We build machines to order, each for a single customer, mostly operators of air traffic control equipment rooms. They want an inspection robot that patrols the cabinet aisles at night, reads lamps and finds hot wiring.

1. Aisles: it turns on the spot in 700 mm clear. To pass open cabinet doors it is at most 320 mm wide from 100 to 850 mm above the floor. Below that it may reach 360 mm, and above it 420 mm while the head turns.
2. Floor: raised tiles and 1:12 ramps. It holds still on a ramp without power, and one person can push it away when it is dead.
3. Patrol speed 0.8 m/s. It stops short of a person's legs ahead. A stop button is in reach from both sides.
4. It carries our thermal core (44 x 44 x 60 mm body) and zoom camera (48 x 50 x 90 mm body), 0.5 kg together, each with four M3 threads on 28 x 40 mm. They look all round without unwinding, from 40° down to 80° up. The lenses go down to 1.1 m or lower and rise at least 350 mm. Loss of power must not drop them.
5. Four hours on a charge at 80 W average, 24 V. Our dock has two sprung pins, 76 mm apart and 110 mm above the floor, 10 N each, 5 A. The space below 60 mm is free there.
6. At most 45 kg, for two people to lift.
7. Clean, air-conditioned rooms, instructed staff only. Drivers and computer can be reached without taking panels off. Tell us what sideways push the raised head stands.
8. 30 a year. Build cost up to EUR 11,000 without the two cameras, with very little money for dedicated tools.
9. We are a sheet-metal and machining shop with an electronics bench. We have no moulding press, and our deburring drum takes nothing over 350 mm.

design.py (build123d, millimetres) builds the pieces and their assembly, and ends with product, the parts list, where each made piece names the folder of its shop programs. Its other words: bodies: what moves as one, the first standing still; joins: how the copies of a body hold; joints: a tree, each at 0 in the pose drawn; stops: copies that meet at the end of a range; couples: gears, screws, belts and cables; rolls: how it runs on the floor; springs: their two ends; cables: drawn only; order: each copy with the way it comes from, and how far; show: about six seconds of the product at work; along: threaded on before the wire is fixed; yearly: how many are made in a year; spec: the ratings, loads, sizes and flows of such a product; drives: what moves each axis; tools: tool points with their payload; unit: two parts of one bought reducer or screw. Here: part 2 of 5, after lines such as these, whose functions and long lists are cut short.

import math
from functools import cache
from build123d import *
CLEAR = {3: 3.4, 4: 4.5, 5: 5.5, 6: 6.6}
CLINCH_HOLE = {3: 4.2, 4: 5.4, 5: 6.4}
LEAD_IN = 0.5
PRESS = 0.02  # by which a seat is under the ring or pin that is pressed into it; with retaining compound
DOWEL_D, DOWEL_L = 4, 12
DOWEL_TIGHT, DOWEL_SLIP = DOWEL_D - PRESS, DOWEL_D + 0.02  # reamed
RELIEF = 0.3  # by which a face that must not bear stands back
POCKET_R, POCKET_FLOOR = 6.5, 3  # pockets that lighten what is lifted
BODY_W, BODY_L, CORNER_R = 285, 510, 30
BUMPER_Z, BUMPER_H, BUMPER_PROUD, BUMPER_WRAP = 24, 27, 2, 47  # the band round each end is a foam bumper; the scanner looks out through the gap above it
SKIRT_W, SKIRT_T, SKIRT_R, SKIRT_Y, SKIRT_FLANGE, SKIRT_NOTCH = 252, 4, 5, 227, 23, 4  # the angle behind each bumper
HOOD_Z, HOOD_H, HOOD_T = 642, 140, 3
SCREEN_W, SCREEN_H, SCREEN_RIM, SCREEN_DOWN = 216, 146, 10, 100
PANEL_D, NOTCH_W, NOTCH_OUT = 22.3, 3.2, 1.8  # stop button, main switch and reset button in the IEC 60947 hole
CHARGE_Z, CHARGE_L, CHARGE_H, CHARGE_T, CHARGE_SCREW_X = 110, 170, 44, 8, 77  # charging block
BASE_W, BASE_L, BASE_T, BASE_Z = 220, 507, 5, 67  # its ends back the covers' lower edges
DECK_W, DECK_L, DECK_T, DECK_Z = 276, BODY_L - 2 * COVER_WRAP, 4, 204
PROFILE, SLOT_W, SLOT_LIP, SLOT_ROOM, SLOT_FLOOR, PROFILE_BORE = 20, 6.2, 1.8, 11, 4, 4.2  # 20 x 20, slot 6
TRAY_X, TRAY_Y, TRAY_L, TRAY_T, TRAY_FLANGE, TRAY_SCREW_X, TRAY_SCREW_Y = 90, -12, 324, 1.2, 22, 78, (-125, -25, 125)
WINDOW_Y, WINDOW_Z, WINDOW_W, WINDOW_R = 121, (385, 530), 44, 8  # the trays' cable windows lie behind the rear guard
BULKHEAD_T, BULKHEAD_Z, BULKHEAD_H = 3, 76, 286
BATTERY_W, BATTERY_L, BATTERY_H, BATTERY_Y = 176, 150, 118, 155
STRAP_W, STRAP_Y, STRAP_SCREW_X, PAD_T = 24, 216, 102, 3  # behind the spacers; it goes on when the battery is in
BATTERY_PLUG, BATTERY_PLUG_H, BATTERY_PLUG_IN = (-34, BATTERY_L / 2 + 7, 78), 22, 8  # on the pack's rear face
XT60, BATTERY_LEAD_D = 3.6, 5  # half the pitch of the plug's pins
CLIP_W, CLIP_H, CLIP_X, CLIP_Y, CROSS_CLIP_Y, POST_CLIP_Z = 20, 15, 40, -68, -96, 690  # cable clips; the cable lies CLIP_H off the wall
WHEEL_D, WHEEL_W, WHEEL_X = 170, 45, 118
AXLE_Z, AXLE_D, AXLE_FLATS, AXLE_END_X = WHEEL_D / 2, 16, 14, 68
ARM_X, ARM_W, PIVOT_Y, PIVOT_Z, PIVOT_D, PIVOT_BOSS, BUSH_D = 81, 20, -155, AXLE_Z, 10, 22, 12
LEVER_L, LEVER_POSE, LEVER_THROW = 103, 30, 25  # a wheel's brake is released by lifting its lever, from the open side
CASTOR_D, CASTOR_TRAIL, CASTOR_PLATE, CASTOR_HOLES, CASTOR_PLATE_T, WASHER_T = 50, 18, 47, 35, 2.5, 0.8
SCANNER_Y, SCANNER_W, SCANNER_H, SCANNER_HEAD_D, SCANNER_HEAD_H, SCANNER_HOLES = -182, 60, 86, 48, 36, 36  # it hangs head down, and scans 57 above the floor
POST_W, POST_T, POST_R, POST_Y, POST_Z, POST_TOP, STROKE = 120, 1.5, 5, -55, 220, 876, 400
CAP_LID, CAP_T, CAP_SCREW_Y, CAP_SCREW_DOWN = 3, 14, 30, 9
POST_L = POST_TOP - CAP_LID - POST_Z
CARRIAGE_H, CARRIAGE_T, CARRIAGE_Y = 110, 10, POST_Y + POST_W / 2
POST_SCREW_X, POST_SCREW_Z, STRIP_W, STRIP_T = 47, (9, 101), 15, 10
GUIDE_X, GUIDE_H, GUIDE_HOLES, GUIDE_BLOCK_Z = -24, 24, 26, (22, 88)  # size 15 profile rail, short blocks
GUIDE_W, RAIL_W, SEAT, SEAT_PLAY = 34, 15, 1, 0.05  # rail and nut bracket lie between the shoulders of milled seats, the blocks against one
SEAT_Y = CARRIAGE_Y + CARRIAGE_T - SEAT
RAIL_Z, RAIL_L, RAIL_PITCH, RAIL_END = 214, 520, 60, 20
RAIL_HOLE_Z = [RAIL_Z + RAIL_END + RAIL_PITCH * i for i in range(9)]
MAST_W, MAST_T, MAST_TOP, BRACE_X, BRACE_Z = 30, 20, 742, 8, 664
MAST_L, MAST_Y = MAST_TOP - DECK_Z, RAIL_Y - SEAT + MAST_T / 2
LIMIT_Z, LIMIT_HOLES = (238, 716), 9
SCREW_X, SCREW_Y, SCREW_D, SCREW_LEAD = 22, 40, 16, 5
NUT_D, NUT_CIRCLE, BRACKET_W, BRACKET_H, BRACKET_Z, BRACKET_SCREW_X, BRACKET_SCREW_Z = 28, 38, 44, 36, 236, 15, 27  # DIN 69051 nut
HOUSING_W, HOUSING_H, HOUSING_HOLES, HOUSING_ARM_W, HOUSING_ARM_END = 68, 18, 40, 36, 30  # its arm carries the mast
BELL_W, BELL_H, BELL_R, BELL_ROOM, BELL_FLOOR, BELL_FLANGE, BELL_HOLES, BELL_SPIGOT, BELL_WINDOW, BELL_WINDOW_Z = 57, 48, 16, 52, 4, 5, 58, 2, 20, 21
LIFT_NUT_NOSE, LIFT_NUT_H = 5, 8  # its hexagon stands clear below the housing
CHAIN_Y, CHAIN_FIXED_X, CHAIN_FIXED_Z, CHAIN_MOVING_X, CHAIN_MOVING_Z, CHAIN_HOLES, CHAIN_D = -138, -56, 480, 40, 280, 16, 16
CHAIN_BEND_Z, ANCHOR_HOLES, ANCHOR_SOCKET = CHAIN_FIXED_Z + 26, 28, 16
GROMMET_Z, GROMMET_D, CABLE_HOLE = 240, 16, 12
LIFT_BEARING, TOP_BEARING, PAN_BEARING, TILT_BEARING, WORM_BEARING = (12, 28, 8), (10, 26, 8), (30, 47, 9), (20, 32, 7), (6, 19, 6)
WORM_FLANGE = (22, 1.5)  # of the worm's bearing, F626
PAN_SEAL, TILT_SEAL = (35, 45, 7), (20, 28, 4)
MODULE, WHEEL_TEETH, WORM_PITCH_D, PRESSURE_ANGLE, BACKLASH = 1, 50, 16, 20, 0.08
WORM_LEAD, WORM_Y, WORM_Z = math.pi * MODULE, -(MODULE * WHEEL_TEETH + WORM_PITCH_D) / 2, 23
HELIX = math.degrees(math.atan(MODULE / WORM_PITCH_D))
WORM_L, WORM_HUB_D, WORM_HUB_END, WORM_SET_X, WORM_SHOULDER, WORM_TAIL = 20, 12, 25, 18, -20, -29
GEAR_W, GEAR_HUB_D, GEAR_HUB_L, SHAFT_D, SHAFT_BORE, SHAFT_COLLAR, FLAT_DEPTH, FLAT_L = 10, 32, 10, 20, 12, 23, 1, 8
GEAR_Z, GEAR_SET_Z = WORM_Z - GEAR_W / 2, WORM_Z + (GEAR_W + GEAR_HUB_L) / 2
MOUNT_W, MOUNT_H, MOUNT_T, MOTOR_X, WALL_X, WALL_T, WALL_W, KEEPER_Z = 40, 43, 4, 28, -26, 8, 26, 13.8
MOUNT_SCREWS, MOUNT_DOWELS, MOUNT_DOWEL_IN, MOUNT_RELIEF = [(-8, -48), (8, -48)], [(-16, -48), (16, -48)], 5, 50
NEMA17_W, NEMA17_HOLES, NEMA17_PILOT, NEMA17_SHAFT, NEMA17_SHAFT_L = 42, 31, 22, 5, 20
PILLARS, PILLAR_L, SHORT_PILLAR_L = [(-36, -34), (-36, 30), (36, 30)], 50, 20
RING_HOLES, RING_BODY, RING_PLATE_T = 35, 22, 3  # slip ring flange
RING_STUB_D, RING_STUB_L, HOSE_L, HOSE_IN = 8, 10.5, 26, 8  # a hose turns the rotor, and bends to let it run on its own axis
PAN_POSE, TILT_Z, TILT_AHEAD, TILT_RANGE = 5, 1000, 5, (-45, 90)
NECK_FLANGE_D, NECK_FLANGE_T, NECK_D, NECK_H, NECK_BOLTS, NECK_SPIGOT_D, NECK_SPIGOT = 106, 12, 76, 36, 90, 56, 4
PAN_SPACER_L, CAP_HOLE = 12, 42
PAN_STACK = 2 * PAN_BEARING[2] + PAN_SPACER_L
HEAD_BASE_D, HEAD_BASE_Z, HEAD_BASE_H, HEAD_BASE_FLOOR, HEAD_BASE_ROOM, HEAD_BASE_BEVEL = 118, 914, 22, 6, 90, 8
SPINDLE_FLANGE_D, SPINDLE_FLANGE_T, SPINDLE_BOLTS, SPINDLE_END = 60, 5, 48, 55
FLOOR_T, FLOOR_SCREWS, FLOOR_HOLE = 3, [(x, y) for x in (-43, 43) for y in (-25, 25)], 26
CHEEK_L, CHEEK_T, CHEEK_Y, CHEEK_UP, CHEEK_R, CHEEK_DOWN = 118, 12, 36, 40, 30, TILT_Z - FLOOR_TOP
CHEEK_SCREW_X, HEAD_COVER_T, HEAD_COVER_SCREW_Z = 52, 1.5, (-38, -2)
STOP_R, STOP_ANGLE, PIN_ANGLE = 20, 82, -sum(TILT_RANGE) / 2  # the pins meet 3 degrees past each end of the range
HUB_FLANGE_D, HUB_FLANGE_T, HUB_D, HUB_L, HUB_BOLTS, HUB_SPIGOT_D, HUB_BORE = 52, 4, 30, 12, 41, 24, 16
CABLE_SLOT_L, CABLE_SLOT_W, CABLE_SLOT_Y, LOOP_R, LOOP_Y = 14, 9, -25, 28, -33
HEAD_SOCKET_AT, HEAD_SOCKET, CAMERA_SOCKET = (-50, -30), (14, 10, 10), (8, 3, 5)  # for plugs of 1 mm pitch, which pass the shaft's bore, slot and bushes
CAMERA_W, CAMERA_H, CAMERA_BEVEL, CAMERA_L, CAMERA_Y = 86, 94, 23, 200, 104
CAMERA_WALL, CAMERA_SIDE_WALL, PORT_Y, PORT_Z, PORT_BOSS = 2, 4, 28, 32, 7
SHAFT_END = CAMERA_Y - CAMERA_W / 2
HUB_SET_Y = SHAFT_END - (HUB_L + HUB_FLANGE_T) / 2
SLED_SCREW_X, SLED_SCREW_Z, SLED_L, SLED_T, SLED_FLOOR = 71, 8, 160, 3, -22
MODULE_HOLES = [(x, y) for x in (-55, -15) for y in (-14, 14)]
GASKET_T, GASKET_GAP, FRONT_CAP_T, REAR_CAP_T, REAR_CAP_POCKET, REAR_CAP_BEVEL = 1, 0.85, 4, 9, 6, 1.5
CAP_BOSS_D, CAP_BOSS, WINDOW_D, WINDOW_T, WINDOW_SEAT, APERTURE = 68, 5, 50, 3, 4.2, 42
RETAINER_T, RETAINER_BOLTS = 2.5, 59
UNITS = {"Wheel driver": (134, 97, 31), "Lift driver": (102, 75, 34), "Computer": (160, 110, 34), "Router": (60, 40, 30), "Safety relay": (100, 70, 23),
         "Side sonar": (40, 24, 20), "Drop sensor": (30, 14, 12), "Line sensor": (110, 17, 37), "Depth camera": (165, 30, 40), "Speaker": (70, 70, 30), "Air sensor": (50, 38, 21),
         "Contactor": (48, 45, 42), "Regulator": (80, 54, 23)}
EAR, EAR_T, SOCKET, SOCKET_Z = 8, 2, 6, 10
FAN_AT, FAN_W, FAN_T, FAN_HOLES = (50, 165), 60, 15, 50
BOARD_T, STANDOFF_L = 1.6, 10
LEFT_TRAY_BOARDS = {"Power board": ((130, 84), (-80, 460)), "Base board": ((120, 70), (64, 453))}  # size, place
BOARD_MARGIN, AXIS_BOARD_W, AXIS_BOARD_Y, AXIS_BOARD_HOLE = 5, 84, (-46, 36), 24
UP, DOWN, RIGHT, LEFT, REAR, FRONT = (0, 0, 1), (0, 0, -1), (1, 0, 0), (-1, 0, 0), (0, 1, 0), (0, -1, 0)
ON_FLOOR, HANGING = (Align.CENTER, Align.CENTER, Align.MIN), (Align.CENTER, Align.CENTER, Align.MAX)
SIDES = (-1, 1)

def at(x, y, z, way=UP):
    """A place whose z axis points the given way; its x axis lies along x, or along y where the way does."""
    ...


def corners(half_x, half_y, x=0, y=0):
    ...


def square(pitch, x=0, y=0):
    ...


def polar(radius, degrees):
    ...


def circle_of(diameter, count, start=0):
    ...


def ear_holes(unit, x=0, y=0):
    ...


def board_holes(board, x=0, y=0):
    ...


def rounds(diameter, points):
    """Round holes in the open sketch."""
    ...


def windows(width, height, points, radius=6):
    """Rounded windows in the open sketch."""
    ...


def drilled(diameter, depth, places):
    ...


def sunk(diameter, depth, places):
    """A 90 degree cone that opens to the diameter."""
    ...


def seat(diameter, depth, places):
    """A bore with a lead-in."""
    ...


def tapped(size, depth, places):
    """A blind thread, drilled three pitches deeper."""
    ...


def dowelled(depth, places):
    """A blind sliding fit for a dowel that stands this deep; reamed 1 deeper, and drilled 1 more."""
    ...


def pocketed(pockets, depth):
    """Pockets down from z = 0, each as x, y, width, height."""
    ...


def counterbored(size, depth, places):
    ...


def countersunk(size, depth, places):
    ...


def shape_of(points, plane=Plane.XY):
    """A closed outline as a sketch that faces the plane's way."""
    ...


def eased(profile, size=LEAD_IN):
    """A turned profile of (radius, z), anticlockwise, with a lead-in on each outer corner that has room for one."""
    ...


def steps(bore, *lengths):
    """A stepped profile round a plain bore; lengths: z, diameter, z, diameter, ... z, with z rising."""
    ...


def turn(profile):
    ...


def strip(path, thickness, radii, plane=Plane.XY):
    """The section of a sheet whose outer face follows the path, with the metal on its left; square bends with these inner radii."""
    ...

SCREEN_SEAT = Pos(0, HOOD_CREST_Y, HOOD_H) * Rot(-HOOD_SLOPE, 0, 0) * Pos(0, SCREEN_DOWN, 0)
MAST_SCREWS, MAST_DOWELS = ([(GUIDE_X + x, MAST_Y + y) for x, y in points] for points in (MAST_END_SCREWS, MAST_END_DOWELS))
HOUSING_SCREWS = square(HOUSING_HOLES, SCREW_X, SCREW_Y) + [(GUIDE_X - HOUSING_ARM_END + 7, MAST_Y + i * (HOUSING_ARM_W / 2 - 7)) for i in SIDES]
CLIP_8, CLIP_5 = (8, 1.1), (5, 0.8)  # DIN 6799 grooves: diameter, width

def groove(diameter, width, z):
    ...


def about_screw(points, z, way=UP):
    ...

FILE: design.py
def make_lift_housing():
    """Drawn about the ball screw. It holds two thrust bearings, the mast stands on its arm, and its spigot centres the motor's bell."""
    top, end = at(0, 0, HOUSING_H), GUIDE_X - HOUSING_ARM_END - SCREW_X
    with BuildPart() as housing:
        with BuildSketch() as sketch:
            Rectangle(HOUSING_W, HOUSING_W)
            with Locations((end / 2, MAST_Y - SCREW_Y)):
                Rectangle(-end, HOUSING_ARM_W)
            fillet(sketch.vertices(), 4.2)
        extrude(amount=HOUSING_H)
        Cylinder((BELL_ROOM - SEAT_PLAY) / 2, BELL_SPIGOT, align=HANGING)
        seat(LIFT_BEARING[1], 2 * LIFT_BEARING[2], [top])
        drilled(LIFT_BEARING[1] - 4.5, HOUSING_H + BELL_SPIGOT, [top])
        tapped(4, 10, about_screw(HOUSING_SCREWS, HOUSING_H) + [at(x, y, 0, DOWN) for x, y in square(BELL_HOLES)])
        counterbored(5, HOUSING_H, about_screw(MAST_SCREWS, 0, DOWN))
        drilled(DOWEL_TIGHT, HOUSING_H, about_screw(MAST_DOWELS, HOUSING_H))
    return housing.part


def make_motor_bell():
    """A NEMA 17 face below. It goes on when the locknut is tight; the coupling's screws are reached through its window."""
    top, bottom = at(0, 0, BELL_H), at(0, 0, 0, DOWN)
    with BuildPart() as bell:
        with BuildSketch():
            RectangleRounded(BELL_W, BELL_W, BELL_R)
        extrude(amount=BELL_H)
        with BuildSketch(top):
            RectangleRounded(HOUSING_W, HOUSING_W, 4)
            rounds(CLEAR[4], square(BELL_HOLES))
        extrude(amount=-BELL_FLANGE)
        seat(BELL_ROOM, BELL_H - BELL_FLOOR, [top])
        seat(NEMA17_PILOT + 0.05, BELL_FLOOR, [bottom])
        drilled(CLEAR[3], BELL_FLOOR, [bottom * Pos(x, y) for x, y in square(NEMA17_HOLES)])
        drilled(BELL_WINDOW, BELL_W / 2, [at(0, -BELL_W / 2, BELL_WINDOW_Z, FRONT)])
    return bell.part


GUIDE_SCREWS = [(GUIDE_X + i * GUIDE_HOLES / 2, z) for z in GUIDE_BLOCK_Z for i in SIDES]
BRACKET_SCREWS = [(SCREW_X + i * BRACKET_SCREW_X, BRACKET_Z - POST_Z + BRACKET_SCREW_Z) for i in SIDES]
POST_SCREWS = [(i * POST_SCREW_X, z) for i in SIDES for z in POST_SCREW_Z]
CARRIAGE_WINDOW = (SCREW_X - 2, 78, 36, 42)
CARRIAGE_SEATS = [(GUIDE_X - RELIEF / 2, GUIDE_W + RELIEF), (SCREW_X, BRACKET_W + SEAT_PLAY)]


def make_carriage():
    """Its top face, z = CARRIAGE_T, lies on the post. The guide blocks are screwed down against the rib between the seats; the outer shoulder stands clear."""
    with BuildPart() as plate:
        with BuildSketch():
            with Locations((0, CARRIAGE_H / 2)):
                RectangleRounded(POST_W - 2 * POST_R + 2, CARRIAGE_H, 3)
            windows(*CARRIAGE_WINDOW[2:], [CARRIAGE_WINDOW[:2]], POCKET_R)
        extrude(amount=CARRIAGE_T)
        for x, width in CARRIAGE_SEATS:
            with Locations((x, CARRIAGE_H / 2, 0)):
                Box(width, CARRIAGE_H, SEAT, align=ON_FLOOR, mode=Mode.SUBTRACT)
        counterbored(4, CARRIAGE_T, [at(x, y, CARRIAGE_T) for x, y in GUIDE_SCREWS])
        counterbored(5, CARRIAGE_T, [at(x, y, CARRIAGE_T) for x, y in BRACKET_SCREWS] + [at(x, y, 0, DOWN) for x, y in POST_SCREWS])
    return plate.part


def make_nut_bracket():
    reach = SCREW_Y - SEAT_Y
    with BuildPart() as bracket:
        with BuildSketch(Location((0, (BRACKET_W / 2 - reach) / 2, 0))):
            RectangleRounded(BRACKET_W, BRACKET_W / 2 + reach, 2)
        extrude(amount=BRACKET_H)
        seat(NUT_D + 0.1, BRACKET_H, [at(0, 0, 0, DOWN)])
        tapped(5, 12, [at(x, y, 0, DOWN) for x, y in circle_of(NUT_CIRCLE, 4, 45)])
        tapped(5, 10, [at(i * BRACKET_SCREW_X, -reach, BRACKET_SCREW_Z, FRONT) for i in SIDES])
    return bracket.part


def post_half(holes):
    """A channel with its web toward -y; two of them are butt welded, polished and anodised. They are of aluminium, since all that rises makes the narrow body easier to tip."""
    x = POST_W / 2
    with BuildPart() as half:
        extrude(strip([(-x, 0), (-x, -x), (x, -x), (x, 0)], POST_T, [POST_R - POST_T] * 2), POST_L)
        drilled(CLEAR[4], POST_T, [at(i * x, -CAP_SCREW_Y, POST_TOP - CAP_SCREW_DOWN - POST_Z, (i, 0, 0)) for i in SIDES])
        for diameter, across, z in holes:
            drilled(diameter, POST_T, [at(across, -x, z, FRONT)])
    return half.part


def make_post_front():
    return post_half([(GROMMET_D, CHAIN_MOVING_X, GROMMET_Z - POST_Z)] + [(CLINCH_HOLE[4], x, z - POST_Z) for x, z in CHAIN_SCREWS])


def make_post_rear():
    return post_half([(CLEAR[5], x, z) for x, z in POST_SCREWS])


def make_post_strip():
    """Welded into the post's rear half, it takes the carriage's screws and stiffens the thin wall."""
    with BuildPart() as bar:
        with BuildSketch(Location((0, CARRIAGE_H / 2, 0))):
            Rectangle(STRIP_W, CARRIAGE_H)
        extrude(amount=STRIP_T)
        drilled(5, STRIP_T, [at(0, z, STRIP_T) for z in POST_SCREW_Z])
    return bar.part


CHAIN_SCREWS = [(CHAIN_MOVING_X - 24, CHAIN_MOVING_Z + i * CHAIN_HOLES / 2) for i in SIDES]


# ---- Worm drive
def make_worm_mount():
    face, back = at(MOTOR_X, WORM_Y, WORM_Z, RIGHT), at(WALL_X, WORM_Y, WORM_Z, LEFT)
    with BuildPart() as mount:
        with Locations(((MOTOR_X + WALL_X) / 2, WORM_Y, 0)):
            Box(MOTOR_X - WALL_X, MOUNT_W, MOUNT_T, align=ON_FLOOR)
        with Locations((MOTOR_X - MOUNT_T / 2, WORM_Y, 0)):
            Box(MOUNT_T, MOUNT_W, MOUNT_H, align=ON_FLOOR)
        with Locations((WALL_X + WALL_T / 2, WORM_Y, 0)):
            Box(WALL_T, WALL_W, MOUNT_H, align=ON_FLOOR)
        drilled(MOUNT_RELIEF, MOUNT_T, [at(0, 0, MOUNT_T)])  # round the pan locknut
        seat(NEMA17_PILOT + 0.05, MOUNT_T, [face])
        drilled(CLEAR[3], MOUNT_T, [face * Pos(x, y) for x, y in square(NEMA17_HOLES)])
        drilled(WORM_FLANGE[0] + 0.5, WORM_FLANGE[1], [back])
        seat(WORM_BEARING[1] - PRESS, WALL_T - WORM_FLANGE[1], [back * Pos(0, 0, -WORM_FLANGE[1])])
        drilled(4, WALL_T, [back * Pos(0, i * KEEPER_Z) for i in SIDES])
        drilled(CLEAR[4], MOUNT_T, [at(x, y, MOUNT_T) for x, y in MOUNT_SCREWS])
        drilled(DOWEL_TIGHT, MOUNT_T, [at(x, y, MOUNT_T) for x, y in MOUNT_DOWELS])  # the dowels set the mesh, and stand proud to be drawn
    return mount.part


WORM_D, WORM_ROOT = WORM_PITCH_D + 2 * MODULE, WORM_PITCH_D - 2.5 * MODULE
WORM_SOCKET = 23  # the motor's shaft ends free in it: only the bearing sets the worm along its axis
WORM_CHAMFER = 2.5  # down to the root: the thread's ends are blunt
WORM_BLANK = eased([*steps(0, WORM_TAIL, WORM_BEARING[0], WORM_SHOULDER, 9, -WORM_L / 2)[:-1], (WORM_D / 2 - WORM_CHAMFER, -WORM_L / 2), (WORM_D / 2, WORM_CHAMFER - WORM_L / 2),
                    (WORM_D / 2, WORM_L / 2 - WORM_CHAMFER), (WORM_D / 2 - WORM_CHAMFER, WORM_L / 2), *steps(0, WORM_L / 2, WORM_HUB_D, WORM_HUB_END)[1:]], 0.3)
WORM_GROOVE_Z = WORM_SHOULDER - WORM_BEARING[2] - CLIP_5[1]


def worm_gap(radius):
    """Half the width of the thread's groove."""
    return WORM_LEAD / 4 + (radius - WORM_PITCH_D / 2) * math.tan(math.radians(PRESSURE_ANGLE))


@cache
def make_worm():
    """Single start, right hand; a groove faces +x at z = 0."""
    root, tip = WORM_ROOT / 2, WORM_D / 2 + 0.3
    section = shape_of([(root, -worm_gap(root)), (tip, -worm_gap(tip)), (tip, worm_gap(tip)), (root, worm_gap(root))], Plane.XZ)
    one_turn = Solid.sweep(section.face(), Wire([Edge.make_helix(WORM_LEAD, WORM_LEAD, WORM_PITCH_D / 2)]), is_frenet=True)
    with BuildPart() as worm:
        turn(WORM_BLANK)
        for lead in range(-4, 4):
            add(one_turn.moved(Pos(0, 0, lead * WORM_LEAD)), mode=Mode.SUBTRACT)
        groove(*CLIP_5, WORM_GROOVE_Z)
        drilled(NEMA17_SHAFT, WORM_SOCKET, [at(0, 0, WORM_HUB_END)])
        drilled(NEMA17_SHAFT - 0.2, WORM_SOCKET + 1, [at(0, 0, WORM_HUB_END)])
        drilled(3, WORM_HUB_D / 2, [at(0, WORM_HUB_D / 2, WORM_SET_X, REAR)])
    return worm.part


def make_ring_plate():
    with BuildPart() as plate:
        with BuildSketch():
            with Locations(*PILLARS):
                Circle(6)
            Circle(RING_HOLES / 2 + 8)
            make_hull()
            rounds(SHAFT_BORE + 4, [(0, 0)])
            rounds(CLEAR[3], PILLARS)
            rounds(3, circle_of(RING_HOLES, 3, 90))
        extrude(amount=RING_PLATE_T)
    return plate.part


# ---- Pan
CAP_POCKETS = [(i * 31, 46, 46, 16) for i in SIDES]


def make_post_cap():
    """Drawn like the worm drive, which hangs from its face z = 0."""
    top = at(0, 0, -CAP_T, DOWN)
    inside = POST_W - 2 * POST_T - 0.4
    with BuildPart() as cap:
        with BuildSketch():
            RectangleRounded(inside, inside, POST_R - POST_T)
        extrude(amount=CAP_LID - CAP_T)
        with BuildSketch(top):
            RectangleRounded(POST_W, POST_W, POST_R)
        extrude(amount=-CAP_LID)
        pocketed(CAP_POCKETS, CAP_T - POCKET_FLOOR)
        seat(NECK_SPIGOT_D, NECK_SPIGOT, [top])
        drilled(CAP_HOLE, CAP_T, [top])
        drilled(6, CAP_T, [top * Pos(x, y) for x, y in circle_of(NECK_BOLTS, 4)])
        tapped(4, 8, [at(x, y, 0) for x, y in MOUNT_SCREWS])
        dowelled(MOUNT_DOWEL_IN, [at(x, y, 0) for x, y in MOUNT_DOWELS])
        tapped(3, 8, [at(x, y, 0) for x, y in PILLARS])
        tapped(4, 8, [at(i * inside / 2, j * CAP_SCREW_Y, CAP_SCREW_DOWN - CAP_T, (i, 0, 0)) for i in SIDES for j in SIDES])
    return cap.part


SEAL_Z, STACK_TOP, PAN_SEAT = NECK_H - PAN_SEAL[2], PAN_STACK - NECK_SPIGOT, PAN_BEARING[1] - PRESS
NECK = eased([(PAN_SEAT / 2, RELIEF - NECK_SPIGOT), (NECK_SPIGOT_D / 2 - 0.025, RELIEF - NECK_SPIGOT), (NECK_SPIGOT_D / 2 - 0.025, 0), (NECK_FLANGE_D / 2, 0),
              (NECK_FLANGE_D / 2, NECK_FLANGE_T), (NECK_D / 2, NECK_FLANGE_T), (NECK_D / 2, NECK_H), (PAN_SEAL[1] / 2, NECK_H), (PAN_SEAL[1] / 2, SEAL_Z),
              (CAP_HOLE / 2, SEAL_Z), (CAP_HOLE / 2, STACK_TOP), (PAN_SEAT / 2, STACK_TOP)])
PAN_SPACER = eased(steps(CAP_HOLE, 0, PAN_BEARING[1] - 0.1, PAN_SPACER_L))
PAN_SLEEVE = eased(steps(PAN_BEARING[0] + 0.1, 0, PAN_SEAL[0], PAN_SPACER_L), 0.3)


def make_neck():
    """Only its flange bears on the post cap; the spigot centres it, and ends short of the floor on which the lower bearing stands."""
    with BuildPart() as neck:
        turn(NECK)
        counterbored(6, NECK_FLANGE_T, [at(x, y, NECK_FLANGE_T) for x, y in circle_of(NECK_BOLTS, 4)])
    return neck.part


def make_pan_spacer():
    with BuildPart() as spacer:
        turn(PAN_SPACER)
    return spacer.part


def make_pan_sleeve():
    """One lies between the inner rings, so that the locknut is drawn tight without loading the balls; the other brings the nut out of the post cap."""
    with BuildPart() as sleeve:
        turn(PAN_SLEEVE)
    return sleeve.part


DRIVE_Z = POST_TOP - CAP_T
SPINDLE_FACE, STACK_END = DRIVE_Z - HEAD_BASE_Z - HEAD_BASE_FLOOR, NECK_SPIGOT - CAP_T
LOCKNUT_Z, LOCKNUT_D, LOCKNUT_H, LOCKNUT_PITCH = STACK_END + PAN_SPACER_L, 45, 9, 1.5  # KMK 6
SPINDLE_THREAD, SPINDLE_RELIEF = (LOCKNUT_Z + 1.5, LOCKNUT_Z + LOCKNUT_H + 2), (27.7, 3, LOCKNUT_Z - 1.5)
SPINDLE = eased(steps(SHAFT_BORE, SPINDLE_FACE - SPINDLE_FLANGE_T, SPINDLE_FLANGE_D, SPINDLE_FACE, PAN_SEAL[0], STACK_END - PAN_STACK, PAN_BEARING[0],
                      SPINDLE_THREAD[1], SHAFT_COLLAR, GEAR_Z, SHAFT_D - 0.02, SPINDLE_END))


def flat(z):
    """The seat of a set screw, on the shaft's +y side."""
    with Locations(at(0, SHAFT_D / 2, z, REAR)):
        Box(SHAFT_D, FLAT_L, FLAT_DEPTH, align=HANGING, mode=Mode.SUBTRACT)


def make_pan_spindle():
    with BuildPart() as spindle:
        turn(SPINDLE)
        groove(*SPINDLE_RELIEF)
        flat(GEAR_SET_Z)
        drilled(CLEAR[4], SPINDLE_FLANGE_T, [at(x, y, SPINDLE_FACE) for x, y in circle_of(SPINDLE_BOLTS, 4, 45)])
    return spindle.part


HEAD_BASE = eased([(PAN_SEAL[0] / 2 + 0.025, 0), (HEAD_BASE_D / 2 - HEAD_BASE_BEVEL, 0), (HEAD_BASE_D / 2, HEAD_BASE_BEVEL), (HEAD_BASE_D / 2, HEAD_BASE_H),
                   (HEAD_BASE_ROOM / 2, HEAD_BASE_H), (HEAD_BASE_ROOM / 2, HEAD_BASE_FLOOR), (PAN_SEAL[0] / 2 + 0.025, HEAD_BASE_FLOOR)])


def make_head_base():
    with BuildPart() as base:
        turn(HEAD_BASE)
        drilled(4, HEAD_BASE_FLOOR, [at(x, y, HEAD_BASE_FLOOR) for x, y in circle_of(SPINDLE_BOLTS, 4, 45)])
        tapped(4, 9, [at(x, y, HEAD_BASE_H) for x, y in FLOOR_SCREWS])
    return base.part


# ---- Tilt
CHEEK_SCREWS = corners(CHEEK_SCREW_X, CHEEK_Y + CHEEK_T / 2, -TILT_AHEAD, 0)
CHEEK_POCKETS = [(i * 36, -2, 20, 52) for i in SIDES]
STOP_PINS = [polar(STOP_R, 90 + i * STOP_ANGLE) for i in SIDES]


def make_head_floor():
    with BuildPart() as plate:
        with BuildSketch():
            with Locations((-TILT_AHEAD, 0)):
                RectangleRounded(CHEEK_L, 2 * (CHEEK_Y + CHEEK_T), 1)
            rounds(FLOOR_HOLE, [(0, 0)])
            rounds(CLEAR[4], FLOOR_SCREWS + CHEEK_SCREWS)
        extrude(amount=FLOOR_T)
    return plate.part


def make_cheek():
    """Drawn like the worm drive, about the tilt axis; either cheek can carry the drive."""
    face = at(0, 0, 0)
    with BuildPart() as cheek:
        with BuildSketch() as sketch:
            with Locations((0, (CHEEK_UP - CHEEK_DOWN) / 2)):
                Rectangle(CHEEK_L, CHEEK_UP + CHEEK_DOWN)
            fillet(sketch.vertices().group_by(Axis.Y)[-1], CHEEK_R)
            rounds(TILT_SEAL[1], [(0, 0)])
            rounds(DOWEL_TIGHT, STOP_PINS)
        extrude(amount=-CHEEK_T)
        pocketed(CHEEK_POCKETS, CHEEK_T - POCKET_FLOOR)
        seat(TILT_BEARING[1] - PRESS, TILT_BEARING[2], [face])
        sunk(TILT_SEAL[1] + 2 * LEAD_IN, LEAD_IN, [at(0, 0, -CHEEK_T, DOWN)])
        tapped(4, 7, [at(x, y, 0) for x, y in MOUNT_SCREWS])
        dowelled(MOUNT_DOWEL_IN, [at(x, y, 0) for x, y in MOUNT_DOWELS])
        tapped(3, 7, [at(x, y, 0) for x, y in PILLARS])
        tapped(4, 9, [at(i * CHEEK_SCREW_X, -CHEEK_DOWN, -CHEEK_T / 2, FRONT) for i in SIDES])
        tapped(3, 8, [at(i * CHEEK_L / 2, y, -CHEEK_T / 2, (i, 0, 0)) for i in SIDES for y in HEAD_COVER_SCREW_Z])
    return cheek.part


HEAD_COVER_SCREWS = [at(i * (CHEEK_L / 2 + HEAD_COVER_T), j * (CHEEK_Y + CHEEK_T / 2), z, (i, 0, 0)) for i in SIDES for j in SIDES for z in HEAD_COVER_SCREW_Z]


def make_head_cover():
    x, low = CHEEK_L / 2, -CHEEK_DOWN - FLOOR_T + 0.5
    with BuildPart() as cover:
        extrude(strip([(-x, low), (-x, CHEEK_UP), (x, CHEEK_UP), (x, low)], HEAD_COVER_T, [CHEEK_R] * 2, Plane.XZ), CHEEK_Y + CHEEK_T, both=True)
        drilled(CLEAR[3], HEAD_COVER_T, HEAD_COVER_SCREWS)
    return cover.part


TILT_ENDS = (CHEEK_Y - SHAFT_END, CHEEK_Y + SHAFT_END)
CIRCLIP_GROOVE = (19, 1.3, 2 * CHEEK_Y - 1.3)  # DIN 471, size 20
TILT_SHAFT = eased(steps(SHAFT_BORE, TILT_ENDS[0], SHAFT_D - 0.02, 0, SHAFT_COLLAR, GEAR_Z, SHAFT_D - 0.02, TILT_ENDS[1]))
TILT_FLATS = (CHEEK_Y - HUB_SET_Y, GEAR_SET_Z, CHEEK_Y + HUB_SET_Y)
CABLE_SLOT = at(0, 0, CHEEK_Y - CABLE_SLOT_Y, FRONT)


def make_tilt_shaft():
    with BuildPart() as shaft:
        turn(TILT_SHAFT)
        groove(*CIRCLIP_GROOVE)
        for z in TILT_FLATS:
            flat(z)
        with BuildSketch(CABLE_SLOT):
            SlotOverall(CABLE_SLOT_L, CABLE_SLOT_W, rotation=90)
        extrude(amount=SHAFT_D, mode=Mode.SUBTRACT)
    return shaft.part


TILT_HUB = eased([(HUB_BORE / 2, -2), (HUB_SPIGOT_D / 2 - 0.05, -2), (HUB_SPIGOT_D / 2 - 0.05, 0), (HUB_FLANGE_D / 2, 0), (HUB_FLANGE_D / 2, HUB_FLANGE_T),
                  (HUB_D / 2, HUB_FLANGE_T), (HUB_D / 2, HUB_L), (SHAFT_D / 2, HUB_L), (SHAFT_D / 2, 0), (HUB_BORE / 2, 0)], 0.4)
HUB_PIN = polar(STOP_R, 90 - PIN_ANGLE)


def make_tilt_hub():
    """Its face z = 0 lies on the camera tube."""
    with BuildPart() as hub:
        turn(TILT_HUB)
        countersunk(4, HUB_FLANGE_T, [at(x, y, HUB_FLANGE_T) for x, y in circle_of(HUB_BOLTS, 4, 45)])
        drilled(DOWEL_TIGHT, HUB_FLANGE_T, [at(*HUB_PIN, HUB_FLANGE_T)])
        drilled(4, HUB_D / 2, [at(0, HUB_D / 2, SHAFT_END - HUB_SET_Y, REAR)])
    return hub.part


# ---- Camera housings
PORTS = corners(PORT_Y, PORT_Z)


def octagon(side=0, wall=0):
    """The housings' outline, or the room inside its side walls and its other walls."""
    x, y = CAMERA_W / 2 - side, CAMERA_H / 2 - wall
    reach = (CAMERA_W + CAMERA_H) / 2 - CAMERA_BEVEL - wall * math.sqrt(2)
    right = [(reach - y, -y), (x, x - reach), (x, reach - x), (reach - y, y)]
    with BuildSketch() as sketch:
        Polygon(*right, *[(-u, -v) for u, v in right], align=None)
        fillet(sketch.vertices(), 3)
    return sketch.sketch


def camera_section():
    """The extrusion, with four solid ribs in which the caps' screws end blind."""
    with BuildSketch() as section:
        add(octagon())
        add(octagon(CAMERA_SIDE_WALL, CAMERA_WALL), mode=Mode.SUBTRACT)
        for x, y in PORTS:
            with Locations(Location((x, y, 0), math.degrees(math.atan2(math.copysign(1, y), math.copysign(1, x))))):
                Circle(PORT_BOSS / 2)
                Rectangle(PORT_BOSS / 2, PORT_BOSS, align=(Align.MIN, Align.CENTER))
    return section.sketch


HUB_FACE = at(CAMERA_W / 2, 0, 0, RIGHT)
SLED_SCREWS = [at(-CAMERA_W / 2, SLED_SCREW_Z, i * SLED_SCREW_X, LEFT) for i in SIDES]

def make_camera_tube():
    """It runs along z, with y up and the hub on +x."""
    with BuildPart() as tube:
        extrude(camera_section(), CAMERA_L / 2, both=True)
        tapped(3, 9, [at(x, y, i * CAMERA_L / 2, (0, 0, i)) for x, y in PORTS for i in SIDES])
        drilled(HUB_SPIGOT_D, CAMERA_SIDE_WALL, [HUB_FACE])
        drilled(4, CAMERA_SIDE_WALL, [HUB_FACE * Pos(x, y) for x, y in circle_of(HUB_BOLTS, 4, 45)])
        countersunk(3, CAMERA_SIDE_WALL, SLED_SCREWS)
    return tube.part


def make_sled():
    wall = CAMERA_SIDE_WALL - CAMERA_W / 2
    with BuildPart() as sled:
        extrude(strip([(wall, SLED_SCREW_Z + 8), (wall, SLED_FLOOR - SLED_T), (22, SLED_FLOOR - SLED_T)], SLED_T, [SLED_T]), SLED_L / 2, both=True)
        drilled(3, CAMERA_SIDE_WALL + SLED_T, SLED_SCREWS)
        drilled(CLEAR[3], SLED_T, [at(x, SLED_FLOOR, i * z, REAR) for z, x in MODULE_HOLES for i in SIDES])
    return sled.part


def make_gasket():
    with BuildPart() as gasket:
        with BuildSketch():
            add(octagon())
            add(octagon(CAMERA_SIDE_WALL, CAMERA_SIDE_WALL), mode=Mode.SUBTRACT)
            with Locations(*PORTS):
                Circle(PORT_BOSS / 2 + 1)
            rounds(CLEAR[3], PORTS)
        extrude(amount=GASKET_T / 2, both=True)
    return gasket.part


def make_front_cap():
    """Its outer face is z = FRONT_CAP_T; the window goes in from the boss."""
    inner = at(0, 0, -CAP_BOSS, DOWN)
    with BuildPart() as cap:
        extrude(octagon(), FRONT_CAP_T)
        Cylinder(CAP_BOSS_D / 2, CAP_BOSS, align=HANGING)
        drilled(APERTURE, FRONT_CAP_T + CAP_BOSS, [inner])
        sunk(APERTURE + 4, 2, [at(0, 0, FRONT_CAP_T)])
        seat(WINDOW_D + 0.6, WINDOW_SEAT, [inner])
        tapped(3, 5, [at(x, y, -CAP_BOSS, DOWN) for x, y in circle_of(RETAINER_BOLTS, 3, 90)])
        drilled(CLEAR[3], FRONT_CAP_T, [at(x, y, FRONT_CAP_T) for x, y in PORTS])
    return cap.part


def make_retainer():
    with BuildPart() as ring:
        with BuildSketch():
            Circle(CAP_BOSS_D / 2)
            rounds(APERTURE + 2, [(0, 0)])
            rounds(CLEAR[3], circle_of(RETAINER_BOLTS, 3, 90))
        extrude(amount=-RETAINER_T)
    return ring.part


def make_rear_cap():
    with BuildPart() as cap:
        extrude(octagon(), REAR_CAP_T)
        chamfer(cap.edges().group_by(Axis.Z)[-1], REAR_CAP_BEVEL)
        drilled(CAP_BOSS_D + 4, REAR_CAP_POCKET, [at(0, 0, 0, DOWN)])
        drilled(CLEAR[3], REAR_CAP_T, [at(x, y, REAR_CAP_T) for x, y in PORTS])
    return cap.part


# ---- Circuit boards
def tray_board(name):
    with BuildPart() as board:
        with BuildSketch():
            Rectangle(*LEFT_TRAY_BOARDS[name][0])
            rounds(3.2, board_holes(name))
        extrude(amount=BOARD_T)
    return board.part


def make_power_board():
    return tray_board("Power board")


def make_base_board():
    return tray_board("Base board")


def make_axis_board():
    """Stepper driver, controller and angle sensor; its slot lets it slide off the shaft."""
    with BuildPart() as board:
        with BuildSketch():
            with Locations((0, sum(AXIS_BOARD_Y) / 2)):
                Rectangle(AXIS_BOARD_W, AXIS_BOARD_Y[1] - AXIS_BOARD_Y[0])
            rounds(AXIS_BOARD_HOLE, [(0, 0)])
            Rectangle(AXIS_BOARD_HOLE, -AXIS_BOARD_Y[0], align=(Align.CENTER, Align.MAX), mode=Mode.SUBTRACT)
            rounds(3.2, PILLARS)
        extrude(amount=BOARD_T)
    return board.part


# ---- Standard parts
def turned(profile):
    with BuildPart() as part:
        turn(profile)
    return part.part


def ring(bore, outside, width, z=0):
    return turned(steps(bore, z, outside, z + width))


SCREW_HEADS = {"ISO4762": {3: (5.5, 3, 2.5), 4: (7, 4, 3), 5: (8.5, 5, 4), 6: (10, 6, 5)},  # across, high, key
               "ISO7380": {3: (5.7, 1.65, 2), 4: (7.6, 2.2, 2.5), 5: (9.5, 2.75, 3)},
               "ISO10642": {3: (6.72, 1.86, 2), 4: (8.96, 2.48, 2.5)}, "ISO4026": {3: (3, 0, 1.5), 4: (4, 0, 2)}}


@cache
def make_screw(name):
    kind, size = name.split(" M")
    d, length = map(int, size.split("x"))
    across, high, key = SCREW_HEADS[kind][d]
    r, head = d / 2, across / 2
    above = {"ISO4762": [(r, 0), (head, 0), (head, 0.9 * high), (0.9 * head, high), (0, high)],
             "ISO7380": [(r, 0), (head, 0), (head, 0.15 * high), (0.8 * head, 0.6 * high), (0.5 * head, high), (0, high)],
             "ISO10642": [(r, -high), (head, 0), (0, 0)], "ISO4026": [(r, 0), (0, 0)]}[kind]
    with BuildPart() as screw:
        turn([(0, -length), (0.76 * r, -length), (r, 0.12 * d - length), *above])
        with BuildSketch(Plane.XY.offset(above[-1][1])):
            RegularPolygon(key / 2, 6, major_radius=False)
        extrude(amount=-0.45 * d, mode=Mode.SUBTRACT)
    return screw.part


def make_nut(d, flats, high):
    with BuildPart() as nut:
        with BuildSketch():
            RegularPolygon(flats / 2, 6, major_radius=False)
            rounds(d, [(0, 0)])
        extrude(amount=high)
    return nut.part


def make_clinch_nut(d):
    return turned(steps(d, -0.9, CLINCH_HOLE[d], 0, *{3: (6.3, 1.5), 4: (7.9, 2), 5: (8.7, 2)}[d]))


def make_slot_nut():
    """Its origin lies in the profile's face; the slot runs along y."""
    half = [(SLOT_W / 2 - 0.15, -0.6), (SLOT_W / 2 - 0.15, -SLOT_LIP), (5, -SLOT_LIP), (5, -3.3), (3.3, -5)]
    with BuildPart() as nut:
        extrude(shape_of(half + [(-x, z) for x, z in half[::-1]], Plane.XZ), 6, both=True)
        drilled(5, 5, [at(0, 0, 0)])
    return nut.part


def make_lift_locknut():
    with BuildPart() as nut:
        turn(steps(LIFT_BEARING[0], 0, 17, LIFT_NUT_NOSE))
        with Locations((0, 0, LIFT_NUT_NOSE)):
            add(make_nut(LIFT_BEARING[0], 19, LIFT_NUT_H))
    return nut.part


def make_pan_locknut():
    """Four slots for a hook spanner."""
    with BuildPart() as nut:
        turn(steps(PAN_BEARING[0], 0, 38, 1, LOCKNUT_D, LOCKNUT_H))
        with PolarLocations(LOCKNUT_D / 2, 4):
            Box(4, 5, LOCKNUT_H, align=ON_FLOOR, mode=Mode.SUBTRACT)
    return nut.part


def make_grommet(hole, sheet):
    return turned(steps(hole - 4, -sheet - 1, hole + 2, -sheet, hole, 0, hole + 3, 1.5))


def make_window_trim():
    with BuildPart() as trim:
        for grow, low, high in ((2, -TRAY_T - 1, -TRAY_T), (0, -TRAY_T, 0), (3, 0, 1.5)):
            with BuildSketch(Plane.XY.offset(low)):
                RectangleRounded(WINDOW_W + grow, WINDOW_W + grow, WINDOW_R + grow / 2)
                windows(WINDOW_W - 4, WINDOW_W - 4, [(0, 0)], WINDOW_R - 2)
            extrude(amount=high - low)
    return trim.part


def make_slot_grommet():
    with BuildPart() as grommet:
        for grow, low, high in ((0.3, SHAFT_BORE / 2 - 0.5, SHAFT_D / 2), (2.5, SHAFT_D / 2, SHAFT_D / 2 + 1.5)):
            with BuildSketch(Plane.XY.offset(low)):
                SlotOverall(CABLE_SLOT_L + grow, CABLE_SLOT_W + grow, rotation=90)
                SlotOverall(CABLE_SLOT_L - 3, CABLE_SLOT_W - 3, rotation=90, mode=Mode.SUBTRACT)
            extrude(amount=high - low)
    return grommet.part


def make_dowel(length):
    return turned(eased(steps(0, 0, DOWEL_D, length), 0.4))


def make_clip(bore, outside, thickness):
    with BuildPart() as clip:
        with BuildSketch():
            Circle(outside / 2)
            rounds(bore, [(0, 0)])
            Rectangle(outside, 0.8 * bore, align=(Align.MIN, Align.CENTER), mode=Mode.SUBTRACT)
        extrude(amount=thickness)
    return clip.part


def race(size):
    return size[0] + 0.32 * (size[1] - size[0])


def make_inner_ring(size):
    return turned(eased(steps(size[0], 0, race(size), size[2]), 0.3))


def make_outer_ring(size):
    inside, lip, outside, width = race(size) / 2 + 0.25, size[1] / 2 - 0.13 * (size[1] - size[0]), size[1] / 2, size[2]
    return turned([(inside, 0.3), (lip, 0.3), (lip, 0), (outside - 0.3, 0), (outside, 0.3), (outside, width - 0.3), (outside - 0.3, width), (lip, width), (lip, width - 0.3), (inside, width - 0.3)])


def make_flanged_ring(size, flange):
    with BuildPart() as outer:
        add(make_outer_ring(size))
        turn(steps(size[1] - 2, 0, *flange))
    return outer.part


def make_lip_seal(size):
    bore, outside, width = size[0] / 2, size[1] / 2, size[2]
    return turned([(outside - 1, 0), (outside - 0.3, 0), (outside, 0.3), (outside, width), (bore + 1, width), (bore, width / 2), (bore + 0.6, width / 4), (bore + 1.6, width - 1), (outside - 1, width - 1)])


def make_o_ring():
    with BuildPart() as o_ring:
        Torus(24.25, 0.75)
    return o_ring.part


def make_pillar(length, d=3, flats=5.5):
    with BuildPart() as pillar:
        with BuildSketch():
            RegularPolygon(flats / 2, 6, major_radius=False)
        extrude(amount=length)
        Cylinder(d / 2, 2 * d, align=HANGING)
        drilled(d, 8, [at(0, 0, length)])
    return pillar.part


# ---- Bought units
AXLE_END = AXLE_END_X - WHEEL_X


def make_hub_stator():
    with BuildPart() as stator:
        turn(steps(0, AXLE_END, AXLE_D, -WHEEL_W / 2 - 3, 36, -WHEEL_W / 2 + 2, 110, 14))
        with Locations(*[(0, i * (AXLE_FLATS + 2) / 2, AXLE_END) for i in SIDES]):
            Box(AXLE_D, 2, ARM_X + ARM_W / 2 - AXLE_END_X, align=ON_FLOOR, mode=Mode.SUBTRACT)
    return stator.part


def make_brake_lever():
    """It turns on the stator's boss; its grip reaches out over the tyre."""
    with BuildPart() as lever:
        with BuildSketch(Plane.XY.offset(-WHEEL_W / 2 - 3)):
            Circle(23)
            Rectangle(LEVER_L, 14, align=(Align.MIN, Align.CENTER))
            rounds(36.1, [(0, 0)])
        extrude(amount=2)
        with Locations((LEVER_L, 0, -WHEEL_W / 2 - 3)):
            Cylinder(7, 30, align=ON_FLOOR)
    return lever.part


def make_hub_wheel():
    r, w = WHEEL_D / 2, WHEEL_W / 2
    with BuildPart() as wheel:
        turn([(0, 14.2), (55.2, 14.2), (55.2, 1.8 - w), (18.1, 1.8 - w), (18.1, -w), (r, -w), (r, w), (64, w), (62, w - 3), (26, w - 3), (22, w), (0, w)])
        fillet(wheel.edges().filter_by(GeomType.CIRCLE).filter_by(lambda e: e.radius > r - 1), 10)
        for z in (-8, 6):
            groove(WHEEL_D - 4, 2, z)
    return wheel.part


CASTOR_AXLE = (0, CASTOR_TRAIL, CASTOR_D / 2 - BASE_Z)


def make_castor_plate():
    with BuildPart() as plate:
        with BuildSketch():
            RectangleRounded(CASTOR_PLATE, CASTOR_PLATE, 5)
            rounds(CLEAR[4], square(CASTOR_HOLES))
        extrude(amount=-CASTOR_PLATE_T)
        turn(steps(0, -14, 20, -12.1, 12, -CASTOR_PLATE_T))
    return plate.part


def make_castor_fork():
    _, y, z = CASTOR_AXLE
    with BuildPart() as fork:
        turn(steps(12.1, -12, 36, -CASTOR_PLATE_T - 0.1))
        for i in SIDES:
            extrude(shape_of([(-13, -11), (13, -11), (y + 7, z - 6), (y - 6, z - 6)], Plane.YZ.offset(i * 11.4)), 1.2, both=True)
        with Locations(CASTOR_AXLE):
            Cylinder(3, 25.6, rotation=(0, 90, 0))
    return fork.part


def make_castor_wheel():
    return turned(eased(steps(6.1, -10, CASTOR_D, 10), 2))


def gear_outline():
    """Involute teeth, with one on +x."""
    pitch_r, angle = MODULE * WHEEL_TEETH / 2, math.radians(PRESSURE_ANGLE)
    involute = lambda a: math.tan(a) - a
    half = lambda r: math.degrees((WORM_LEAD / 2 - BACKLASH) / (2 * pitch_r) + involute(angle) - involute(math.acos(pitch_r * math.cos(angle) / r)))
    radii = (pitch_r - 1.25 * MODULE, pitch_r, pitch_r + 1.5 * MODULE)
    with BuildSketch() as sketch:
        with BuildLine():
            for tooth in range(WHEEL_TEETH):
                middle, following = 360 * tooth / WHEEL_TEETH, 360 * (tooth + 1) / WHEEL_TEETH
                rising, falling = [polar(r, middle - half(r)) for r in radii], [polar(r, middle + half(r)) for r in radii[::-1]]
                ThreePointArc(*rising)
                Line(rising[-1], falling[0])
                ThreePointArc(*falling)
                Line(falling[-1], polar(radii[0], following - half(radii[0])))
        make_face()
    return sketch.sketch.face()


@cache
def make_worm_wheel():
    twist = math.degrees(GEAR_W * math.tan(math.radians(HELIX)) / (MODULE * WHEEL_TEETH / 2))
    teeth = Solid.extrude_linear_with_rotation(gear_outline().rotate(Axis.Z, -twist / 2), (0, 0, 0), (0, 0, GEAR_W), twist)
    with BuildPart() as wheel:
        add(teeth)
        with Locations(Location((0, 0, GEAR_W / 2), 180 / WHEEL_TEETH)):
            Torus(-WORM_Y, WORM_PITCH_D / 2 - MODULE, mode=Mode.SUBTRACT)  # the throat
        Cylinder(GEAR_HUB_D / 2, GEAR_W + GEAR_HUB_L, align=ON_FLOOR)
        seat(SHAFT_D, GEAR_W + GEAR_HUB_L, [at(0, 0, 0, DOWN), at(0, 0, GEAR_W + GEAR_HUB_L)])
        drilled(4, GEAR_HUB_D / 2, [at(-GEAR_HUB_D / 2, 0, GEAR_SET_Z - GEAR_Z, LEFT)])
    return wheel.part


def make_stepper(length):
    """NEMA 17. Its face is z = 0 and its body lies below."""
    with BuildPart() as motor:
        Box(NEMA17_W, NEMA17_W, length, align=HANGING)
        chamfer(motor.edges().filter_by(Axis.Z), 2.5)
        Cylinder(NEMA17_PILOT / 2, 2, align=ON_FLOOR)
        drilled(NEMA17_SHAFT + 0.1, length - 4, [at(0, 0, 2)])
        drilled(3, 5, [at(x, y, 0) for x, y in square(NEMA17_HOLES)])
    return motor.part


def make_stepper_shaft(length):
    with BuildPart() as rotor:
        turn(steps(0, 6.1 - length, NEMA17_SHAFT, NEMA17_SHAFT_L))
        with Locations((0, NEMA17_SHAFT / 2, NEMA17_SHAFT_L)):
            Box(NEMA17_SHAFT, 1, NEMA17_SHAFT_L - 3, align=HANGING, mode=Mode.SUBTRACT)
    return rotor.part


LIFT_MOTOR_L, HEAD_MOTOR_L = 90, 28
JOURNAL_Z = -2 * LIFT_BEARING[2]
LIFT_THREAD_END = JOURNAL_Z - LIFT_NUT_NOSE - LIFT_NUT_H - 1
COUPLING_SCREWS = [(7, 2), (21, 4.5)]  # height, and the radius of the shaft's flat


def make_ball_screw():
    """Sold with its ends machined; its shoulder is z = 0."""
    top, end = MAST_L, LIFT_THREAD_END - 13
    with BuildPart() as screw:
        turn(eased(steps(0, end, 10, LIFT_THREAD_END, LIFT_BEARING[0], 0, SCREW_D, top - 0.5, TOP_BEARING[0], top + TOP_BEARING[2] + 1), 0.2))
        with Locations((0, 5, end)):
            Box(10, 1, 11, align=ON_FLOOR, mode=Mode.SUBTRACT)
    return screw.part


def make_ball_nut():
    with BuildPart() as nut:
        turn(steps(SCREW_D + 0.1, -10, 48, 0, NUT_D, 32))
        Box(40, 48, 84, mode=Mode.INTERSECT)
        drilled(CLEAR[5], 10, [at(x, y, 0) for x, y in circle_of(NUT_CIRCLE, 4, 45)])
    return nut.part


def make_coupling():
    with BuildPart() as coupling:
        turn([(NEMA17_SHAFT / 2, 0), (12.5, 0), (12.5, 28), (5, 28), (5, 14), (NEMA17_SHAFT / 2, 14)])
        drilled(4, 12.5, [at(0, 12.5, z, REAR) for z, _ in COUPLING_SCREWS])
    return coupling.part


def rail_section(play):
    side = RAIL_W / 2 + play
    half = [(side, 0), (side, 4), (side - 2, 6), (side - 2, 8), (side, 10), (side, 12.5 + play)]
    return shape_of(half + [(-x, y) for x, y in half[::-1]])


def make_guide_rail():
    with BuildPart() as rail:
        extrude(rail_section(0), RAIL_L)
        counterbored(4, 12.5, [at(0, 12.5, z - RAIL_Z, REAR) for z in RAIL_HOLE_Z])
    return rail.part


def make_guide_block():
    with BuildPart() as block:
        with Locations((0, (GUIDE_H + 4.5) / 2, 0)):
            Box(GUIDE_W, GUIDE_H - 4.5, 40)
        extrude(rail_section(0.03), 20, both=True, mode=Mode.SUBTRACT)
        drilled(4, 6, [at(i * GUIDE_HOLES / 2, GUIDE_H, 0, REAR) for i in SIDES])
    return block.part


def make_limit_sensor():
    """Its foot lies on the mast, its nose reaches to 2 mm behind the carriage."""
    with BuildPart() as sensor:
        Box(MAST_T - 2, 8, 5, align=ON_FLOOR)
        with Locations((MAST_Y - CARRIAGE_Y - CARRIAGE_T - 2, 0, 3)):
            Box(22, 8, 8, align=(Align.MAX, Align.CENTER, Align.MIN))
        drilled(CLEAR[3], 5, [at(i * LIMIT_HOLES / 2, 0, 5) for i in SIDES])
    return sensor.part


def make_fixed_anchor():
    """Its socket stands out through the tray."""
    out = TRAY_X - TRAY_T + CHAIN_FIXED_X
    with BuildPart() as anchor:
        Box(24, 40, out + 12, align=ON_FLOOR)
        Box(ANCHOR_SOCKET, ANCHOR_SOCKET, 20, align=HANGING)
        drilled(CHAIN_D + 1, 30, [at(0, 20, out, REAR)])
        drilled(4, 10, [at(0, i * ANCHOR_HOLES / 2, 0, DOWN) for i in SIDES])
    return anchor.part


def make_moving_anchor():
    out = POST_Y - POST_W / 2 - CHAIN_Y
    with BuildPart() as anchor:
        Box(24, 30, out + 12, align=ON_FLOOR)
        Box(30, 30, 4, align=(Align.MAX, Align.CENTER, Align.MIN))
        drilled(CHAIN_D + 1, 30, [at(0, 15, out, REAR)])
        drilled(CLEAR[4], 4, [at(x - CHAIN_MOVING_X, z - CHAIN_MOVING_Z, 4) for x, z in CHAIN_SCREWS])
    return anchor.part


def make_slip_ring():
    with BuildPart() as body:
        turn(steps(0, 0, RING_HOLES + 9, 2.5, RING_BODY, 26))
        drilled(RING_STUB_D + 0.1, 20, [at(0, 0, 0, DOWN)])
        drilled(CLEAR[3], 2.5, [at(x, y, 2.5) for x, y in circle_of(RING_HOLES, 3, 90)])
    return body.part


def make_unit(name, sockets=(-1,)):
    """A case with screw ears at its ends, and a row of sockets along a side."""
    length, width, height = UNITS[name]
    with BuildPart() as unit:
        Box(length, width, height, align=ON_FLOOR)
        fillet(unit.edges().filter_by(Axis.Z), 3)
        with BuildSketch():
            RectangleRounded(length + 2 * EAR, width - 2, 2)
            rounds(CLEAR[3], ear_holes(name))
        extrude(amount=EAR_T)
        for side in sockets:
            with Locations((0, side * width / 2, SOCKET_Z - 7)):
                Box(length - 10, 2 * SOCKET, min(14, height - 3), align=ON_FLOOR)
        if name in ("Wheel driver", "Lift driver", "Computer"):  # cooling ribs
            with Locations((0, 0, height)), GridLocations(10, 0, length // 10 - 1, 1):
                Box(5, width, 5, align=HANGING, mode=Mode.SUBTRACT)
        if name == "Speaker":
            sunk(width - 10, 12, [at(0, 0, height)])
        if name == "Depth camera":  # projector and two lenses
            drilled(14, 1.5, [at(x, 0, height) for x in (-38, 0, 38)])
    return unit.part


def make_fan():
    with BuildPart() as fan:
        with BuildSketch():
            RectangleRounded(FAN_W, FAN_W, 4)
            rounds(FAN_W - 4, [(0, 0)])
            rounds(CLEAR[3], square(FAN_HOLES))
            Circle(12)
            with PolarLocations(20, 5):
                Rectangle(18, 3, rotation=15)
        extrude(amount=FAN_T)
    return fan.part


def make_scanner():
    """Its foot is z = 0, and its head hangs below the case."""
    with BuildPart() as scanner:
        with BuildSketch():
            RectangleRounded(SCANNER_W, SCANNER_W, 4)
        extrude(amount=SCANNER_HEAD_H - SCANNER_H)
        turn([(0, -SCANNER_H), (SCANNER_HEAD_D / 2 - 3, -SCANNER_H), (SCANNER_HEAD_D / 2, SCANNER_HEAD_H - SCANNER_H), (0, SCANNER_HEAD_H - SCANNER_H)])
        drilled(3, 6, [at(x, y, 0) for x, y in square(SCANNER_HOLES)])
    return scanner.part


def xt60(play=0):
    """The plug's section; two bevels key it."""
    x, y = 7.8 + play, 4.1 + play
    return shape_of([(-x, -y), (x - 3, -y), (x, 3 - y), (x, y - 3), (x - 3, y), (-x, y)])


def make_battery():
    with BuildPart() as battery:
        Box(BATTERY_W, BATTERY_L, BATTERY_H, align=ON_FLOOR)
        fillet(battery.edges(), 4)
        with Locations(BATTERY_PLUG):
            Box(20, 14, 2 * BATTERY_PLUG_IN)
        extrude(Pos(BATTERY_PLUG) * xt60(), BATTERY_PLUG_IN, mode=Mode.SUBTRACT)
    return battery.part


def make_battery_plug():
    with BuildPart() as plug:
        extrude(xt60(0.01), BATTERY_PLUG_H)
        drilled(BATTERY_LEAD_D, BATTERY_PLUG_H, [at(i * XT60, 0, BATTERY_PLUG_H) for i in SIDES])
    return plug.part


def make_bumper(proud):
    """It lies on the skirt's face, y = 0, and turns round both its ends."""
    face, back = SKIRT_Y - BODY_L / 2 - proud, SKIRT_Y - BODY_L / 2 + BUMPER_WRAP
    with BuildPart() as bumper:
        with BuildSketch() as sketch:
            with Locations((0, face)):
                Rectangle(BODY_W + 2 * BUMPER_PROUD, back - face, align=(Align.CENTER, Align.MIN))
            fillet(sketch.vertices().group_by(Axis.Y)[0], CORNER_R + proud)
        extrude(amount=BUMPER_H)
        fillet(bumper.edges().filter_by(Plane.XY).filter_by(lambda e: e.center().Y < back - 0.1), 2)
        Box(SKIRT_W, back, BUMPER_H, align=(Align.CENTER, Align.MIN, Align.MIN), mode=Mode.SUBTRACT)
    return bumper.part


def make_head_socket():
    with BuildPart() as block:
        Box(*HEAD_SOCKET, align=ON_FLOOR)
    return block.part


def make_battery_pad():
    with BuildPart() as pad:
        Box(BATTERY_W - 20, STRAP_W - 4, PAD_T + 1, align=HANGING)
    return pad.part


def make_screen():
    with BuildPart() as screen:
        with BuildSketch():
            RectangleRounded(SCREEN_W, SCREEN_H, 8)
        extrude(amount=2.5)
        with BuildSketch():
            RectangleRounded(SCREEN_W - 2 * SCREEN_RIM, SCREEN_H - 2 * SCREEN_RIM, 5)
        extrude(amount=-12)
    return screen.part


def make_camera(width, height, rear, front, lens):
    """Its lens looks along z; it stands on the sled."""
    with BuildPart() as camera:
        with Locations((0, SLED_FLOOR + height / 2, rear)):
            Box(width, height, front - rear, align=ON_FLOOR)
        turn([(0, front), (lens / 2, front), (lens / 2, 92), (lens / 2 - 3, 92), (lens / 2 - 5, 89), (0, 90)])
        drilled(3, 6, [at(x, SLED_FLOOR, -z, FRONT) for z, x in MODULE_HOLES])
        with Locations((0, 0, rear)):
            Box(*CAMERA_SOCKET, align=HANGING)
    return camera.part


PANEL_TAIL, SONAR_TAIL, TERMINAL_L, NUT_T, STOP_HEAD_Z = 45, 30, 18, 3.2, 26


def make_stop_button():
    return turned(steps(0, -PANEL_TAIL, 20, -14, 22, 0, 30, STOP_HEAD_Z - 7, 16, STOP_HEAD_Z, 12, STOP_HEAD_Z + 6))


def make_stop_head():
    return turned([(6, 0), (20, 0), (20, 6), (14, 10), (0, 11), (0, 7), (6, 7)])


def make_round_sensor():
    return turned(steps(0, -SONAR_TAIL, 18, 0, 23, 2))


def make_reset_button():
    return turned([(0, -PANEL_TAIL), (10, -PANEL_TAIL), (10, -14), (11, -14), (11, 0), (15, 0), (15, 9), (12, 9), (12, 8), (0, 8)])


def make_main_switch():
    """It comes from behind the tray; a lug in the hole's notch keeps it from turning."""
    with BuildPart() as switch:
        with Locations((0, 0, -TRAY_T)):
            Box(43, 43, PANEL_TAIL - TRAY_T, align=HANGING)
            Cylinder(11, TRAY_T + 7, align=ON_FLOOR)
            Box(NOTCH_W - 0.2, PANEL_D / 2 + NOTCH_OUT - 0.2, TRAY_T - 0.2, align=(Align.CENTER, Align.MIN, Align.MIN))
    return switch.part


def make_switch_knob():
    with BuildPart() as knob:
        turn([(11, 0), (15, 0), (15, 10), (0, 10), (0, 8), (11, 8)])
        with Locations((0, 0, 10)):
            Box(6, 26, 10, align=ON_FLOOR)
    return knob.part


def make_ring_terminal():
    """Its barrel points along y."""
    with BuildPart() as terminal:
        with BuildSketch():
            Circle(4)
            Rectangle(4, 10, align=(Align.CENTER, Align.MIN))
            rounds(4.3, [(0, 0)])
        extrude(amount=WASHER_T)
        with Locations(at(0, 8, 2.6, REAR)):
            Cylinder(2.5, TERMINAL_L - 8, align=ON_FLOOR)
    return terminal.part


def make_cable_clip():
    """The cables pass along y."""
    with BuildPart() as clip:
        Box(CLIP_W, CLIP_W, 2, align=ON_FLOOR)
        Box(16, 8, CLIP_H + 5, align=ON_FLOOR)
        with Locations((0, 0, CLIP_H)):
            Box(12, 8, 6.2, mode=Mode.SUBTRACT)
    return clip.part


def make_cable_holder(width, height, middle):
    """A frame on a sticky foot, with an opening of this size; the cables pass along y."""
    with BuildPart() as holder:
        Box(width + 4, max(width, 12), 2, align=ON_FLOOR)
        Box(width + 4, 6, middle + height / 2 + 2, align=ON_FLOOR)
        with Locations((0, 0, middle)):
            Box(width, 6, height, mode=Mode.SUBTRACT)
    return holder.part


# ---- Where everything sits
ROOT = Location()
ENDS = [Rot(0, 0, turned_by) * Pos(0, -BODY_L / 2, 0) for turned_by in (0, 180)]  # front and rear face
FRONT_FACE, REAR_FACE = (end * at(0, 0, 0, FRONT) for end in ENDS)
RIGHT_TRAY, LEFT_TRAY = at(TRAY_X, 0, 0, RIGHT), at(-TRAY_X, 0, 0, LEFT)
BULKHEAD = at(0, -DECK_L / 2 - BULKHEAD_T, 0, FRONT)
CHARGER = REAR_FACE * Pos(0, CHARGE_Z)
SCREEN = Pos(0, 0, HOOD_Z) * SCREEN_SEAT
